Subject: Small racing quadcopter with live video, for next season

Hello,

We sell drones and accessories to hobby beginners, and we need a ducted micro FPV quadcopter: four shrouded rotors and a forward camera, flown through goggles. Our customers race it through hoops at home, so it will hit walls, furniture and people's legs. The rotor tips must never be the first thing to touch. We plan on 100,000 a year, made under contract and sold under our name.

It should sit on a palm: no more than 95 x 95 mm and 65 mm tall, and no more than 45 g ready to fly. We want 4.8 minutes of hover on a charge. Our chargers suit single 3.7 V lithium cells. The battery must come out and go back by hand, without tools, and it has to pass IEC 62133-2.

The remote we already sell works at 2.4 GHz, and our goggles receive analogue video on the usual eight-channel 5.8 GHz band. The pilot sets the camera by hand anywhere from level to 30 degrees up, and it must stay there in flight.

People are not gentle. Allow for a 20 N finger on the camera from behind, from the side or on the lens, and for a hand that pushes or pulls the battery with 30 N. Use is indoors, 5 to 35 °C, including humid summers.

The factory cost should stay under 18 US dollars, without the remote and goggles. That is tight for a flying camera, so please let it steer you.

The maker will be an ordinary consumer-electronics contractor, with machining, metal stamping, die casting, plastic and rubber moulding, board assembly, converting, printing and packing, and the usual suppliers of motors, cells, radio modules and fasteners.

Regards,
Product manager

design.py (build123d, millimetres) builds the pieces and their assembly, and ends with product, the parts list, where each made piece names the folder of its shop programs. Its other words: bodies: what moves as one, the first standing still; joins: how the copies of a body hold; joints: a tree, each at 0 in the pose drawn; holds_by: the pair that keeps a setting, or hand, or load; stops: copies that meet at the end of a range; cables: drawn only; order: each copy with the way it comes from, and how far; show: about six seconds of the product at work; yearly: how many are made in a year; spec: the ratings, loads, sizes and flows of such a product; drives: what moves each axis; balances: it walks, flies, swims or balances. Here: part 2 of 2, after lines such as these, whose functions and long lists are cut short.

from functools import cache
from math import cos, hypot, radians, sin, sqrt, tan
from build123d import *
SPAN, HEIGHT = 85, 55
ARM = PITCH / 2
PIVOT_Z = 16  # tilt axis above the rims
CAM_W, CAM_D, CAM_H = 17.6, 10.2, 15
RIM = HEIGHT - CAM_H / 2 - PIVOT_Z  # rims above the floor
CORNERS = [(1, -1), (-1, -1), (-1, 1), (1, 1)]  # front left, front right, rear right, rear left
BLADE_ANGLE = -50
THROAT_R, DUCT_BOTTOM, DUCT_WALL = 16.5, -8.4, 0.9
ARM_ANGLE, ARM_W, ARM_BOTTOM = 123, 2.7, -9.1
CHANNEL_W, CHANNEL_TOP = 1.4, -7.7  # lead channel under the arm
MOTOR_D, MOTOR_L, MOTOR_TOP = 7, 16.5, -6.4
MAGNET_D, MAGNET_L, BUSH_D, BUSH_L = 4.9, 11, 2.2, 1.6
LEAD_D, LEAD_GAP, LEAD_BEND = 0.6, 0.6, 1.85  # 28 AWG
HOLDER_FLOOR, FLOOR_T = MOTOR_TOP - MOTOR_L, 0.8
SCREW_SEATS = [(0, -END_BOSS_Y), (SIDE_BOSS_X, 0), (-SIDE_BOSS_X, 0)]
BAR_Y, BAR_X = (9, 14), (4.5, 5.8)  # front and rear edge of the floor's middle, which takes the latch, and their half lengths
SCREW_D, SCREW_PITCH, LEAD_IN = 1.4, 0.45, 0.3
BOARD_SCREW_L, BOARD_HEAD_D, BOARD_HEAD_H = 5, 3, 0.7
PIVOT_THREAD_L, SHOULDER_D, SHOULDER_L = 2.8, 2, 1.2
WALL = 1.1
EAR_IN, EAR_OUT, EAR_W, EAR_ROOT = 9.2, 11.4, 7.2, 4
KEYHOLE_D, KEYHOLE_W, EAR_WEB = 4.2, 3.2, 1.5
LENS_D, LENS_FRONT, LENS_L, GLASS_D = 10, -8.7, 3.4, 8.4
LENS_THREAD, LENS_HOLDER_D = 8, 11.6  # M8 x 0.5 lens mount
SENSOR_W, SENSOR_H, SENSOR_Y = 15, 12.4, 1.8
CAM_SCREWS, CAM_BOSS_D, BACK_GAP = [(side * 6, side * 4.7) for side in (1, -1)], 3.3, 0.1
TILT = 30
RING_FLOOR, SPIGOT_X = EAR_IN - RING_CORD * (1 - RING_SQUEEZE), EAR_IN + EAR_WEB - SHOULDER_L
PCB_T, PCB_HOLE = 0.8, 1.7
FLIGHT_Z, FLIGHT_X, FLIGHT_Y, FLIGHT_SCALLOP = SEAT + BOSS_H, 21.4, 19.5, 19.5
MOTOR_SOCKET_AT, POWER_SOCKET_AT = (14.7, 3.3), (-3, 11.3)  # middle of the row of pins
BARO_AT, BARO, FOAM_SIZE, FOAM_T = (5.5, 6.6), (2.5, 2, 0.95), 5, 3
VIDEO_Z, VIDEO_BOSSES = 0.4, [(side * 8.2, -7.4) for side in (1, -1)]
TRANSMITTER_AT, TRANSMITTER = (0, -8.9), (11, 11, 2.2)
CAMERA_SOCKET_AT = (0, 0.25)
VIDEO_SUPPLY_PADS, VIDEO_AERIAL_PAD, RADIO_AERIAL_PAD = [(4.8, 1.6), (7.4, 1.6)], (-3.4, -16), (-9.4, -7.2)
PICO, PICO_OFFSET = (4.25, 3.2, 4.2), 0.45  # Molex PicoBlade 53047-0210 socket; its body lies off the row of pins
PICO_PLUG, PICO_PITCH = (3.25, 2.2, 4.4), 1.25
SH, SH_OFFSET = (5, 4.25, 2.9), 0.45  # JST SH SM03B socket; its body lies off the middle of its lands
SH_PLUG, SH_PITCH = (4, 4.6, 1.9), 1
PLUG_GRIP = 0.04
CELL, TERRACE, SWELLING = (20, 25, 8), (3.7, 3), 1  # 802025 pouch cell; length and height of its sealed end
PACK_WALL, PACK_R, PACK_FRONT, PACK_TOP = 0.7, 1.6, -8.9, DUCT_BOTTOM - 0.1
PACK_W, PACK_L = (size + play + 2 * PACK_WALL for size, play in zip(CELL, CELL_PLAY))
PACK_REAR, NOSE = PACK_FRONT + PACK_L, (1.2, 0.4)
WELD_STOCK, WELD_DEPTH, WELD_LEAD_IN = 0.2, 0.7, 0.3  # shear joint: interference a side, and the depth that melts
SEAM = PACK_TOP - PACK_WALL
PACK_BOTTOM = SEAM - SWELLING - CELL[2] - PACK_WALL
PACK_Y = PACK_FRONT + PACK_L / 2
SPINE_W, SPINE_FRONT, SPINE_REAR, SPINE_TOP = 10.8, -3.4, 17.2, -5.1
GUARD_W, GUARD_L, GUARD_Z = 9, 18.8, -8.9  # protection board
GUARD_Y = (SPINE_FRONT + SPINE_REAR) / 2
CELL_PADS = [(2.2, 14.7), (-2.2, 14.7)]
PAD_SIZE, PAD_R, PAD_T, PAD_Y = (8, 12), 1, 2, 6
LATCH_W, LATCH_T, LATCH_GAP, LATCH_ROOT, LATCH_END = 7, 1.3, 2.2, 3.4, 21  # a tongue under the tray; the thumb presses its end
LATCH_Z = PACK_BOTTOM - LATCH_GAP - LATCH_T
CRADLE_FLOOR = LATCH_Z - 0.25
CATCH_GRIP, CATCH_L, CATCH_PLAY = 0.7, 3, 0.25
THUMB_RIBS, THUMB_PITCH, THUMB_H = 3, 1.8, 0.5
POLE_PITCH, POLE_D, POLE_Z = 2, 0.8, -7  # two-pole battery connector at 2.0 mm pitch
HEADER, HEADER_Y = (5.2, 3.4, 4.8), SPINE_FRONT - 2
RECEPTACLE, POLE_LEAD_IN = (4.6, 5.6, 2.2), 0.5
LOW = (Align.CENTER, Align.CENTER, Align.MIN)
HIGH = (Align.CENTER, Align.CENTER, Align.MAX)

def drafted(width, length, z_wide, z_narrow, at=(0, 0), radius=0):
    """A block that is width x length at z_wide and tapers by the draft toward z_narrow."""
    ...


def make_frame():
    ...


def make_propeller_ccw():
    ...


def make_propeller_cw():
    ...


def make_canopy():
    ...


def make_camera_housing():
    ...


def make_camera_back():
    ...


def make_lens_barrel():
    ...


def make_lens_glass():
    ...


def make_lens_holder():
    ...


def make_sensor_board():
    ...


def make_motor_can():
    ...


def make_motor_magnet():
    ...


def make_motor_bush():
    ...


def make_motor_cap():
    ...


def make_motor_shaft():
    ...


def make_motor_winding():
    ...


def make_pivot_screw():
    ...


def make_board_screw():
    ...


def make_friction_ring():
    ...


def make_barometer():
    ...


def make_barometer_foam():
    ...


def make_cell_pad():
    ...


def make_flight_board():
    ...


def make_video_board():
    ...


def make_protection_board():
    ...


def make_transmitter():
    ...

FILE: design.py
def make_two_pole_socket():
    """About the middle of its row of pins."""
    with BuildPart() as socket, Locations((0, PICO_OFFSET, 0)):
        Box(*PICO, align=LOW)
        with Locations((0, 0, 1)):
            Box(PICO_PLUG[0] - PLUG_GRIP, PICO_PLUG[1] - PLUG_GRIP, PICO[2], align=LOW, mode=Mode.SUBTRACT)
            with Locations((0, PICO[1] / 2, 1)):
                Box(1.2, PICO[1], PICO[2], align=LOW, mode=Mode.SUBTRACT)  # keyway
    return socket.part


def make_two_pole_plug():
    with BuildPart() as plug:
        with Locations((0, PICO_OFFSET, 1)):
            Box(*PICO_PLUG, align=LOW)
            chamfer(plug.faces().sort_by(Axis.Z)[0].edges(), LEAD_IN)
            with Locations((0, PICO_PLUG[1] / 2, 1.2)):
                Box(1.1, 0.9, PICO_PLUG[2] - 1.2, align=LOW)  # key
    return plug.part


def make_camera_socket():
    with BuildPart() as socket:
        Box(*SH, align=LOW)
        with Locations((0, 1 - SH[1] / 2, SH[2] / 2)):
            Box(SH_PLUG[0] - PLUG_GRIP, SH_PLUG[1], SH_PLUG[2] - PLUG_GRIP, align=(Align.CENTER, Align.MIN, Align.CENTER), mode=Mode.SUBTRACT)
    return socket.part


def make_camera_plug():
    with BuildPart() as plug:
        with Locations((0, 1 - SH[1] / 2, SH[2] / 2)):
            Box(*SH_PLUG, align=(Align.CENTER, Align.MIN, Align.CENTER))
        chamfer(plug.faces().sort_by(Axis.Y)[0].edges(), LEAD_IN)
    return plug.part


def make_battery_header():
    with BuildPart() as header:
        with Locations((0, HEADER_Y, FLIGHT_Z)):
            Box(*HEADER, align=HIGH)
        with BuildSketch(Plane.XZ.offset(-HEADER_Y)), Locations((0, POLE_Z)), GridLocations(POLE_PITCH, 0, 2, 1):
            Circle(POLE_D / 2)
        extrude(amount=-HEADER[1] / 2 - 4.4)
        chamfer(header.edges().group_by(Axis.Y)[-1], 0.2)
    return header.part


def make_battery_socket():
    with BuildPart() as socket:
        with Locations((0, SPINE_FRONT + 0.1, POLE_Z)):
            Box(*RECEPTACLE, align=(Align.CENTER, Align.MIN, Align.CENTER))
        with BuildSketch(Plane.XZ.offset(-SPINE_FRONT)), Locations((0, POLE_Z)), GridLocations(POLE_PITCH, 0, 2, 1):
            Circle(POLE_D / 2)
        extrude(amount=-4.8, mode=Mode.SUBTRACT)
        chamfer(socket.edges().filter_by(GeomType.CIRCLE).group_by(Axis.Y)[0], POLE_LEAD_IN)
    return socket.part


# ================================================================ Battery
def make_cell():
    with BuildPart() as cell:
        Box(*CELL, align=LOW)
        fillet(cell.edges(), 1.2)
        with Locations((0, CELL[1] / 2, TERRACE[1])):
            Box(CELL[0], TERRACE[0], CELL[2], align=(Align.CENTER, Align.MAX, Align.MIN), mode=Mode.SUBTRACT)
    return cell.part


def tray_room():
    with BuildPart() as room:
        add(drafted(PACK_W - 2 * PACK_WALL, PACK_L - 2 * PACK_WALL, SEAM, PACK_BOTTOM + PACK_WALL, (0, PACK_Y), PACK_R - PACK_WALL))
        fillet(room.faces().sort_by(Axis.Z)[0].edges(), 0.7)
    return room.part


def latch_gap():
    """Side view of the room between the tongue and the tray, which widens toward the rear."""
    root, top, taper = PACK_FRONT + LATCH_ROOT, LATCH_Z + LATCH_T, 0.13
    return [(LATCH_END, top - taper), (root + 1, top + taper), (root, top + 1.1), (root, PACK_BOTTOM - 2 * taper), (PACK_REAR - 1.7, PACK_BOTTOM)]


def make_battery_tray():
    with BuildPart() as tray:
        add(drafted(PACK_W, PACK_L, SEAM, PACK_BOTTOM, (0, PACK_Y), PACK_R))
        fillet(tray.faces().sort_by(Axis.Z)[0].edges(), 1.4)
        # The latch's tongue hangs from the nose, whose slant leads it into the cradle
        with BuildSketch(Plane.YZ):
            inside = PACK_BOTTOM + PACK_WALL + LEAD_IN
            Polygon((PACK_FRONT + LEAD_IN, inside), (PACK_FRONT + LATCH_ROOT - 0.2, LATCH_Z), (LATCH_END, LATCH_Z), *latch_gap(),
                    (PACK_REAR - 1.7, inside), align=None)
            # The barb ramps over the cradle's floor, and stands square in front of it
            face, tip = BAR_Y[0] - CATCH_PLAY, CRADLE_FLOOR - CATCH_GRIP
            Polygon((face - CATCH_L, LATCH_Z), (face - 0.4, tip), (face, tip), (face, LATCH_Z), align=None)
        extrude(amount=LATCH_W / 2, both=True)
        add(tray_room(), mode=Mode.SUBTRACT)
        # Thumb ribs: 1.5 mm of travel here lifts the barb clear, and the tray's floor stops the tongue
        with BuildSketch(Plane.XY.offset(LATCH_Z)), Locations((0, LATCH_END - 0.8 - THUMB_PITCH)), GridLocations(0, THUMB_PITCH, 1, THUMB_RIBS):
            SlotOverall(LATCH_W - 0.6, 0.8)
        extrude(amount=-THUMB_H)
    return tray.part


def spine_room():
    return drafted(SPINE_W - 2 * PACK_WALL, SPINE_REAR - SPINE_FRONT - 2 * PACK_WALL, SEAM, SPINE_TOP - PACK_WALL, (0, GUARD_Y))


def spine_mouth():
    """The opening for the socket in the spine's front wall."""
    return Solid.make_box(RECEPTACLE[0] + 0.2, 2, SPINE_TOP - PACK_WALL - SEAM, Plane((-RECEPTACLE[0] / 2 - 0.1, SPINE_FRONT - 0.5, SEAM)))


def make_battery_lid():
    with BuildPart() as lid:
        with BuildSketch(Plane.XY.offset(SEAM)), Locations((0, PACK_Y)):
            RectangleRounded(PACK_W, PACK_L, PACK_R)
        extrude(amount=PACK_WALL)
        with BuildSketch(Plane.YZ):
            run, drop = NOSE  # lead-in under the rails
            Polygon((PACK_FRONT, PACK_TOP - drop), (PACK_FRONT + run, PACK_TOP), (PACK_FRONT, PACK_TOP), align=None)
        extrude(amount=PACK_W, both=True, mode=Mode.SUBTRACT)
        # The rim is wider than the tray's mouth by the stock that the weld melts; its lead-in centres it
        for z, more in ((SEAM, WELD_STOCK), (SEAM - WELD_DEPTH, WELD_STOCK), (SEAM - WELD_DEPTH - WELD_LEAD_IN, -0.1)):
            with BuildSketch(Plane.XY.offset(z)), Locations((0, PACK_Y)):
                RectangleRounded(PACK_W - 2 * (PACK_WALL - more), PACK_L - 2 * (PACK_WALL - more), PACK_R - PACK_WALL + more)
        loft(ruled=True)
        with BuildSketch(Plane.XY.offset(SEAM)), Locations((0, PACK_Y)):
            RectangleRounded(PACK_W - 4 * PACK_WALL, PACK_L - 4 * PACK_WALL, 0.3)
        extrude(amount=-WELD_DEPTH - WELD_LEAD_IN, mode=Mode.SUBTRACT)
        add(drafted(SPINE_W, SPINE_REAR - SPINE_FRONT, PACK_TOP, SPINE_TOP, (0, GUARD_Y), 0.6))
        fillet(lid.faces().filter_by(Axis.Z).filter_by_position(Axis.Z, PACK_TOP - 0.01, PACK_TOP + 0.01)[0].inner_wires()[0].edges(), 0.45)
        add([spine_room(), spine_mouth()], mode=Mode.SUBTRACT)
        # Four ledges hold the protection board down
        with BuildSketch(Plane.XY.offset(GUARD_Z + PCB_T)), Locations((0, GUARD_Y)), GridLocations(GUARD_W - 0.2, GUARD_L - 6, 2, 2):
            Rectangle(1, 0.8)
        extrude(amount=SPINE_TOP - PACK_WALL / 2 - GUARD_Z - PCB_T)
    return lid.part


# ================================================================ Assembly
ROTORS = ["front left rotor", "front right rotor", "rear right rotor", "rear left rotor"]
MOTOR = "coreless brushed motor 0716, 3.7 V, 19000 rpm/V, 0.55 ohm, 1.4 A rated, 1 mm shaft, in pairs wired CW (red, blue) and CCW (white, black)"
MOTOR_LEADS = [("red", "blue"), ("white", "black")] * 2  # plus and minus at each corner: clockwise and anticlockwise in turn
CAMERA = "FPV camera module, CMOS with M8 wide-angle lens, 3.3 V 0.3 W"


def lead(diameter, colour, *way, body="frame"):
    """A wire through (point, direction) pairs, whose heights count from the rims."""
    return {"d": diameter, "finish": f"{colour} plastic",
            "through": [[stop[2] if len(stop) > 2 else body, [*stop[0][:2], stop[0][2] + RIM], list(stop[1])] for stop in way]}


def motor_lead(sx, sy, side, colour):
    """From the end cap round the holder's floor, up the can, along the arm's channel and into the plug."""
    ux, uy = sx * cos(radians(ARM_ANGLE)), -sy * sin(radians(ARM_ANGLE))
    vx, vy = -sx * sin(radians(ARM_ANGLE)), -sy * cos(radians(ARM_ANGLE))
    across, bend, rise = side * LEAD_GAP / 2, LEAD_BEND, (MOTOR_D + LEAD_D) / 2 + 0.08
    channel = CHANNEL_TOP - LEAD_D
    up, down, out = (0, 0, 1), (0, 0, -1), (ux, uy, 0)

    def at(radius, z):
        return sx * ARM + radius * ux + across * vx, sy * ARM + radius * uy + across * vy, z

    x, y = sx * MOTOR_SOCKET_AT[0], sy * (MOTOR_SOCKET_AT[1] + side * PICO_PITCH / 2)
    mouth = FLIGHT_Z - 1 - PICO_PLUG[2]
    low = mouth - bend - 0.5 + side * 0.4
    return lead(LEAD_D, colour, (at(rise - 2 * bend, HOLDER_FLOOR), down), (at(rise - bend, HOLDER_FLOOR - 0.2 - bend), out), (at(rise, HOLDER_FLOOR - 0.2), up),
                (at(rise, channel - bend - 0.2), up), (at(rise + bend + 0.2, channel), out), (at(THROAT_R - 0.5, channel), out),
                ((x + sx * (-0.6 - side * 0.35), y + sy * 2.1, low), (0, -sy, 0)), ((x, y, mouth), up))


def camera_lead(k, colour):
    """A loop behind the plug takes up the tilt, and lets the plug be mated outside the canopy."""
    x, tail = k * SH_PITCH, CAMERA_SOCKET_AT[1] + 1 - SH[1] / 2 + SH_PLUG[1]
    y, z = SENSOR_Y + PCB_T + 0.7, VIDEO_Z + PCB_T + SH[2] / 2
    return lead(0.4, colour, ((x, y, PIVOT_Z - 4.4), (0, 0, -1), "camera"), ((x, y, PIVOT_Z - CAM_H / 2), (0, 0, -1), "camera"),
                ((x, 3.7, 5.3), (0, 0.7, -1)), ((x, 5.8, 4.5), (0, 1, 0.1)), ((x, 8.4, 5.1), (0, 1, 0)), ((x, 9.9, 3.6), (0, 0, -1)),
                ((x, 8.4, 2.1), (0, -1, 0)), ((x, tail, z), (0, -1, 0)))


def video_supply_lead(k, colour):
    """A loop in the tail leaves enough to lay the canopy beside the frame while it is plugged in."""
    (px, py), x = VIDEO_SUPPLY_PADS[k], POWER_SOCKET_AT[0] + (k - 0.5) * PICO_PITCH
    y, mouth, z = POWER_SOCKET_AT[1], FLIGHT_Z + PCB_T + 1 + PICO_PLUG[2], 1.8 + 1.4 * k
    return lead(0.6, colour, ((px, py, VIDEO_Z + PCB_T), (0, 0, 1)), ((px, py + 2, 3.2), (0, 1, 0)), ((3.6 + k, 10, z), (-0.2, 1, 0)), ((2.8 + k, y + 4, z), (0, 1, 0)),
                ((x + 3.1, y + 7.2, z + 0.3), (-1, 0, 0.2)), ((x, y + 4.8, 4.2 + k / 2), (0, -1, 0.5)), ((x, y + 2, mouth + 2), (0, -1, 0)), ((x, y, mouth), (0, 0, -1)))


if __name__ == "__main__":
    rim = Location((0, 0, RIM))
    camera = Location((0, 0, RIM + PIVOT_Z))
    flip = Location((0, 0, 0), (180, 0, 0))
    rotors = [rim * Location((sx * ARM, sy * ARM, 0), (0, 0, BLADE_ANGLE)) for sx, sy in CORNERS]
    motors = [rim * Location((sx * ARM, sy * ARM, MOTOR_TOP)) for sx, sy in CORNERS]
    sockets = [rim * Location((sx * MOTOR_SOCKET_AT[0], sy * MOTOR_SOCKET_AT[1], FLIGHT_Z), (0, 0, sx * 90)) * flip for sx, sy in CORNERS]
    sockets.append(rim * Location((*POWER_SOCKET_AT, FLIGHT_Z + PCB_T)))
    screws = [rim * Location((*at, FLIGHT_Z + PCB_T)) for at in SCREW_SEATS]
    screws += [rim * Location((*at, VIDEO_Z)) * flip for at in VIDEO_BOSSES]
    screws += [camera * Location((x, CAM_D / 2 - WALL, z), (-90, 0, 0)) for x, z in CAM_SCREWS]
    sides = [camera * Location((0, 0, 0), (0, side * 90, 0)) for side in (1, -1)]
    camera_socket = rim * Location((*CAMERA_SOCKET_AT, VIDEO_Z + PCB_T))
    cell_floor = PACK_BOTTOM + PACK_WALL
    can, magnet, bush, cap = make_motor_can(), make_motor_magnet(), make_motor_bush(), make_motor_cap()
    shaft, winding, cw, ccw = make_motor_shaft(), make_motor_winding(), make_propeller_cw(), make_propeller_ccw()
    socket, plug = make_two_pole_socket(), make_two_pole_plug()
    board_screw, pivot_screw, friction_ring = make_board_screw(), make_pivot_screw(), make_friction_ring()

    assembly = Compound(children=[
        rim * make_frame(),  # Frame-1
        *[place * can for place in motors],  # Motor can
        *[place * Location((0, 0, -MAGNET_L - 0.9)) * magnet for place in motors],  # Motor magnet
        *[place * Location((0, 0, z)) * bush for z in (0.3 - BUSH_L, -MAGNET_L - 1) for place in motors],  # Motor bush
        *[place * cap for place in motors],  # Motor end cap
        *[place * shaft for place in motors],  # Motor shaft
        *[place * winding for place in motors],  # Motor winding
        *[place * cw for place in rotors[0::2]],  # Propeller CW
        *[place * ccw for place in rotors[1::2]],  # Propeller CCW
        rim * Location((0, 0, FLIGHT_Z)) * make_flight_board(),  # Flight board-1
        *[place * socket for place in sockets],  # Two-pole socket
        *[place * plug for place in sockets],  # Two-pole plug
        rim * make_battery_header(),  # Battery header-1
        rim * Location((*BARO_AT, FLIGHT_Z + PCB_T)) * make_barometer(),  # Barometer-1
        rim * Location((*BARO_AT, FLIGHT_Z + PCB_T)) * make_barometer_foam(),  # Barometer foam-1
        *[place * board_screw for place in screws],  # Board screw
        rim * make_canopy(),  # Canopy-1
        rim * Location((0, 0, VIDEO_Z)) * make_video_board(),  # Video board-1
        rim * Location((*TRANSMITTER_AT, VIDEO_Z + PCB_T)) * make_transmitter(),  # Transmitter-1
        camera_socket * make_camera_socket(),  # Camera socket-1
        camera_socket * make_camera_plug(),  # Camera plug-1
        camera * make_camera_housing(),  # Camera housing-1
        camera * make_camera_back(),  # Camera back-1
        camera * make_sensor_board(),  # Camera sensor-1
        camera * make_lens_holder(),  # Lens holder-1
        camera * make_lens_barrel(),  # Lens barrel-1
        camera * make_lens_glass(),  # Lens glass-1
        *[place * Location((0, 0, (RING_FLOOR + EAR_IN) / 2)) * friction_ring for place in sides],  # Friction ring
        *[place * Location((0, 0, EAR_IN + EAR_WEB)) * pivot_screw for place in sides],  # Pivot screw
        rim * make_battery_tray(),  # Battery tray-1
        rim * Location((0, PACK_Y, cell_floor)) * make_cell(),  # Cell-1
        rim * Location((0, PAD_Y, cell_floor + CELL[2])) * make_cell_pad(),  # Cell pad-1
        rim * Location((0, 0, GUARD_Z)) * make_protection_board(),  # Protection board-1
        rim * make_battery_socket(),  # Battery socket-1
        rim * make_battery_lid(),  # Battery lid-1
    ])


def copies(name, *numbers):
    return [f"{name}-{n}" for n in numbers]


def made(folder, material, finish):
    return {"folder": folder, "material": material, "finish": finish}


def bought(name, material, finish, grams, **more):
    return {"bought": name, "material": material, "finish": finish, "grams": grams, **more}


def own_thread(length, start=0):
    return [{"male": True, "d": SCREW_D, "pitch": -SCREW_PITCH, "from": [0, 0, -start], "to": [0, 0, -start - length]}]


def lens_thread(male):
    return [{"male": male, "d": LENS_THREAD, "pitch": 0.5, "from": [0, 0.7 - CAM_D / 2, 0], "to": [0, 0, 0]}]


WHITE, IVORY = "#ececec plastic", "#e9e8e2 plastic"
UP, DOWN, REAR = [0, 0, 1], [0, 0, -1], [0, 1, 0]
PROPELLERS = ["Propeller CW-1", "Propeller CCW-1", "Propeller CW-2", "Propeller CCW-2"]
CAMERA_MODULE = ["Camera sensor-1", "Lens holder-1", "Lens barrel-1", "Lens glass-1"]

product = {
    "name": "Ducted micro FPV quadcopter",
    "yearly": 100000,
    "pieces": {
        "Frame": made("frame", "PA6", IVORY),
        "Propeller CW": made("propeller_cw", "PA6", WHITE),
        "Propeller CCW": made("propeller_ccw", "PA6", WHITE),
        "Canopy": made("canopy", "PC", WHITE),
        "Camera housing": made("camera_housing", "PC", WHITE),
        "Camera back": made("camera_back", "PC", "#48484a plastic"),
        "Battery tray": made("battery_tray", "PA6", WHITE),
        "Battery lid": made("battery_lid", "PA6", WHITE),
        "Flight board": made("flight_board", "FR4", "green"),
        "Video board": made("video_board", "FR4", "green"),
        "Protection board": made("protection_board", "FR4", "green"),
        "Barometer foam": made("barometer_foam", "foam", "black foam"),
        "Cell pad": made("cell_pad", "foam", "black foam"),
        "Motor can": bought(MOTOR, "steel DC01", "nickel", 1.0),
        "Motor magnet": bought(MOTOR, "neodymium magnet", "nickel", 1.0),
        "Motor bush": bought(MOTOR, "sintered bronze", "bronze", 0.03),
        "Motor end cap": bought(MOTOR, "PA6", "white plastic", 0.06),  # with its metal brushes
        "Motor shaft": bought(MOTOR, "stainless steel 420", "steel", 0.12),
        "Motor winding": bought(MOTOR, "copper", "copper", 0.45),  # with its moulded commutator
        "Camera sensor": bought(CAMERA, "FR4", "green plastic", 0.4),
        "Lens holder": bought(CAMERA, "PC", "black plastic", 0.3, threads=lens_thread(male=False)),
        "Lens barrel": bought(CAMERA, "PC", "#38383a plastic", 0.5, threads=lens_thread(male=True)),
        "Lens glass": bought(CAMERA, "glass", "clear", 0.1),
        "Cell": bought("lithium polymer cell 802025, 3.7 V 300 mAh 30C", "lithium polymer", "aluminium", 7.5),
        "Transmitter": bought("5.8 GHz video transmitter module, 8 channels, 20 mW, shielded, 3.3 V 0.4 W", "FR4", "nickel", 0.5),
        "Barometer": bought("BMP280 pressure sensor", "stainless steel 304", "steel", 0.01),  # a steel lid on laminate
        "Two-pole socket": bought("Molex PicoBlade 53047-0210 socket", "PA6", "#f0ead6 plastic", 0.05),
        "Two-pole plug": bought("Molex PicoBlade 51021-0200 plug", "PA6", "white plastic", 0.04),
        "Camera socket": bought("JST SH SM03B-SRSS-TB socket", "PA6", "#f0ead6 plastic", 0.06),
        "Camera plug": bought("JST SH SHR-03V-S plug", "PA6", "white plastic", 0.04),
        "Battery header": bought("battery connector, right-angle header, 2 poles at 2.0 mm, 9 A", "PA6", "black plastic", 0.18),
        "Battery socket": bought("battery connector, socket, 2 poles at 2.0 mm, 9 A", "PA6", "black plastic", 0.12),
        "Friction ring": {"bought": "ORING 3x1.2", "material": "silicone", "finish": "black rubber"},  # 50 Shore A
        "Board screw": bought("thread-forming screw 1.4 x 5, wide pan head, cross recess", "steel", "nickel", 0.08, threads=own_thread(BOARD_SCREW_L)),
        "Pivot screw": bought("thread-forming shoulder screw 1.4 x 2.8, shoulder 2 x 1.2, wafer head, hexagon socket 1.3", "steel", "#e4e4e4 paint", 0.12,
                              threads=own_thread(PIVOT_THREAD_L, SHOULDER_L)),
    },
    "bodies": {
        "frame": ["Frame-1"],
        **{name: [f"Motor shaft-{n}", f"Motor winding-{n}", PROPELLERS[n - 1]] for n, name in enumerate(ROTORS, 1)},
        "camera": ["Camera housing-1", "Camera back-1", *CAMERA_MODULE, *copies("Board screw", 6, 7),
                   *copies("Friction ring", 1, 2), *copies("Pivot screw", 1, 2)],
    },
    "joins": [
        *[[f"Motor can-{n}", "Frame-1", "press"] for n in range(1, 5)],  # 0.16 tight on crush ribs; damp and warm, 0.08 is left
        *[[prop, f"Motor shaft-{n}", "press"] for n, prop in enumerate(PROPELLERS, 1)],  # 0.06 tight on three crush ribs only: about 15 N on and off
        *[[f"Two-pole socket-{n}", "Flight board-1", "solder"] for n in range(1, 6)],
        *[[f"Two-pole plug-{n}", f"Two-pole socket-{n}", "press"] for n in range(1, 6)],  # held by contacts and a friction lock
        ["Battery header-1", "Flight board-1", "solder"],
        ["Barometer-1", "Flight board-1", "solder"],
        ["Barometer foam-1", "Flight board-1", "glue"],  # self-adhesive along two edges, clear of the sensor's port
        ["Transmitter-1", "Video board-1", "solder"],
        ["Camera socket-1", "Video board-1", "solder"],
        ["Camera plug-1", "Camera socket-1", "press"],  # held by contacts and a friction lock
        ["Lens holder-1", "Camera sensor-1", "glue"],
        ["Canopy-1", "Frame-1", "snap"],
        ["Cell-1", "Battery tray-1", "glue"],  # double-sided tape
        ["Cell pad-1", "Cell-1", "glue"],  # self-adhesive
        ["Battery socket-1", "Protection board-1", "solder"],
        ["Battery lid-1", "Battery tray-1", "weld"],  # ultrasonic shear joint
        ["Battery tray-1", "Frame-1", "snap"],  # a thumb lifts the tongue's barb off the cradle's floor
    ],
    "joints": [
        # A positive turn lifts: front left and rear right run clockwise from above
        *[{"name": name, "type": "hinge", "on": "frame", "moves": name, "at": [sx * ARM, sy * ARM, RIM + MOTOR_TOP], "axis": [0, 0, sx * sy]}
          for name, (sx, sy) in zip(ROTORS, CORNERS)],
        {"name": "camera tilt", "type": "hinge", "on": "frame", "moves": "camera", "at": [0, 0, RIM + PIVOT_Z], "axis": [-1, 0, 0],
         "range": [0, TILT], "holds_by": ["Friction ring-1", "Canopy-1"]},  # both rings hold, about 20 mN m together
    ],
    "stops": [{"joint": "camera tilt", "at": angle, "between": ["Camera housing-1", "Canopy-1"]} for angle in (0, TILT)],
    "drives": [{"joint": name, "by": [f"Motor can-{n}", f"Motor shaft-{n}"], "rated": 0.0007, "peak": 0.001, "speed": 216000, "brake": False}
               for n, name in enumerate(ROTORS, 1)],
    "balances": True,

    # Rails
    #   VBAT 3.7 V, 3.5 A in hover, 8.3 A at most: cell (9 A) > its two leads > protection board (resettable PTC fuse, DW01A, two switches)
    #        > battery socket > header J1 > the flight board's planes. Pushing the pack home switches the aircraft on.
    #   +3V0, 40 mA: regulator U5 on the flight board, for processor U1, motion sensor U2, radio U3, barometer U4 and two lamps.
    #   +3V3, 210 mA: step-up converter U1 (3.66 V) and regulator U2 on the video board, for transmitter A1 and the camera.
    # Loads and inputs
    #   Motors 1 to 4: MOSFETs Q1 to Q4 with freewheel diodes > sockets J2 to J5 > two 28 AWG leads each (a two-pole PicoBlade then bears 2 A).
    #        The processor reads shunts R12 to R15, holds each motor to 2 A, and stops all four when one stays at that limit on a low duty (a jam).
    #        All four sockets have plus on pin 1. J2 and J4 take the clockwise motors (red, blue), J3 and J5 the anticlockwise ones (white, black).
    #   Video board: socket J6 > red and black leads. Camera: socket J1 of the video board > supply, ground and video leads.
    #        The video is analogue, for 5.8 GHz goggles or a monitor; nothing is recorded on board
    #   Motion sensor and barometer: I2C on the flight board. Radio: SPI, with a 31 mm aerial. Transmitter: a 13 mm aerial.
    #   The aerials are the last two cables; each is soldered at one end and open at the other.
    #   Stop: the remote's stop command turns Q1 to Q4 off, and pull-down resistors hold them off. No brakes, encoders or fans.
    "cables": [
        *[motor_lead(sx, sy, side, colour) for (sx, sy), (plus, minus) in zip(CORNERS, MOTOR_LEADS)
          for side, colour in ((-sx * sy, plus), (sx * sy, minus))],  # plus is on pin 1
        *[camera_lead(k, colour) for k, colour in ((-1, "red"), (0, "black"), (1, "yellow"))],
        *[video_supply_lead(k, colour) for k, colour in enumerate(("red", "black"))],
        *[lead(1.3, colour, ((x, y, PACK_BOTTOM + PACK_WALL + TERRACE[1]), UP), ((x, y, GUARD_Z), UP)) for (x, y), colour in zip(CELL_PADS, ("red", "black"))],
        lead(0.6, "grey", ((*RADIO_AERIAL_PAD, FLIGHT_Z + PCB_T), UP), ((-10.4, -5.5, -0.5), (-0.5, 1, 0)), ((-10.6, 3, -0.3), (0.2, 1, 0)),
             ((-6.8, 12.5, 1), (0.4, 1, 0)), ((-3.4, 20.6, 1), (0.3, 1, 0))),
        lead(0.6, "grey", ((*VIDEO_AERIAL_PAD, VIDEO_Z + PCB_T), UP), ((-2, -17.4, 3.1), (1, -1, 0)), ((1, -19.2, 2.5), (1, -0.2, -0.2)), ((4.6, -19.5, 2), (1, 0, 0))),
    ],
    # Each plug comes crimped on its leads. A motor's goes ahead of it through the collar and out between the legs, and is drawn
    # taut so that the flared notch gathers the leads. They are then pressed past the hook and the ribs of the arm
    "order": [
        {"put": ["Frame-1"]},
        *[{"put": [*(f"Motor {part}-{n}" for part in ("can", "magnet", "bush", "end cap", "shaft", "winding")), f"Motor bush-{n + 4}"], "from": UP, "travel": 30}
          for n in range(1, 5)],
        {"group": "flight controller", "steps": [
            {"put": ["Flight board-1"]},
            {"put": [*copies("Two-pole socket", 1, 2, 3, 4), "Battery header-1"], "from": DOWN, "travel": 10},
            {"put": ["Two-pole socket-5", "Barometer-1"], "from": UP, "travel": 10},
            {"put": ["Barometer foam-1"], "from": UP, "travel": 10}]},
        {"put": ["@flight controller"], "from": UP, "travel": 20},
        {"put": copies("Board screw", 1, 2, 3), "from": UP, "travel": 15},
        {"put": copies("Two-pole plug", 1, 2, 3, 4), "from": DOWN, "travel": 30},
        {"group": "camera", "steps": [
            {"put": ["Camera housing-1"]},
            {"put": CAMERA_MODULE, "from": REAR, "travel": 20},
            {"put": ["Camera back-1"], "from": REAR, "travel": 10},
            {"put": copies("Board screw", 6, 7), "from": REAR, "travel": 10},
            {"put": ["Friction ring-1"], "from": [1, 0, 0], "travel": 5},
            {"put": ["Friction ring-2"], "from": [-1, 0, 0], "travel": 5}]},
        # The camera's plug is passed down through the canopy's window, and mated in the open before the board goes in
        {"group": "transmitter", "steps": [
            {"put": ["Video board-1"]},
            {"put": ["Transmitter-1", "Camera socket-1"], "from": UP, "travel": 8},
            {"put": ["Camera plug-1"], "from": REAR, "travel": 8}]},
        {"group": "canopy", "steps": [
            {"put": ["Canopy-1"]},
            {"put": ["@camera"], "from": UP, "travel": 20},
            {"put": ["Pivot screw-1"], "from": [1, 0, 0], "travel": 20},
            {"put": ["Pivot screw-2"], "from": [-1, 0, 0], "travel": 20},
            {"put": ["@transmitter"], "from": DOWN, "travel": 15},
            {"put": copies("Board screw", 4, 5), "from": DOWN, "travel": 15}]},
        {"put": ["Two-pole plug-5"], "from": UP, "travel": 12},
        {"put": ["@canopy"], "from": UP, "travel": 20},
        {"put": PROPELLERS, "from": UP, "travel": 35},
        {"group": "guard", "steps": [
            {"put": ["Protection board-1"]},
            {"put": ["Battery socket-1"], "from": UP, "travel": 6}]},
        {"group": "battery", "steps": [
            {"put": ["Battery tray-1"]},
            {"put": ["Cell-1"], "from": UP, "travel": 15},
            {"put": ["Cell pad-1"], "from": UP, "travel": 6},
            {"put": ["@guard"], "from": UP, "travel": 8},
            {"put": ["Battery lid-1"], "from": UP, "travel": 10}]},
        {"put": ["@battery"], "from": REAR, "travel": 55},
    ],
    "show": [
        {"move": {"camera tilt": TILT}, "seconds": 1},
        {"move": {name: 720 for name in ROTORS}, "seconds": 1.5},
        {"move": {**{name: 2880 for name in ROTORS}, "camera tilt": 10}, "seconds": 2.5, "steady": True},
        {"move": {**{name: 3600 for name in ROTORS}, "camera tilt": 0}, "seconds": 1.5},
    ],
    "spec": {"size": [SPAN, SPAN, HEIGHT], "grams": 36, "volts": 3.7, "watts": 13, "run_hours": 0.08,
             # A finger on the camera and on its lens, and a hand that pushes the pack home or pulls it against its latch
             "loads": [{"on": "Camera housing-1", "newtons": 20, "way": [0, -1, 0], "at": [0, CAM_D / 2, HEIGHT - 1]},
                       {"on": "Camera housing-1", "newtons": 20, "way": [-1, 0, 0], "at": [CAM_W / 2, 0, HEIGHT - 1]},
                       {"on": "Lens barrel-1", "newtons": 20, "way": REAR, "at": [0, LENS_FRONT, RIM + PIVOT_Z]},
                       *[{"on": "Battery tray-1", "newtons": 30, "way": [0, way, 0], "at": [0, PACK_FRONT + PACK_L, RIM + SEAM - 4]} for way in (-1, 1)]]},
}
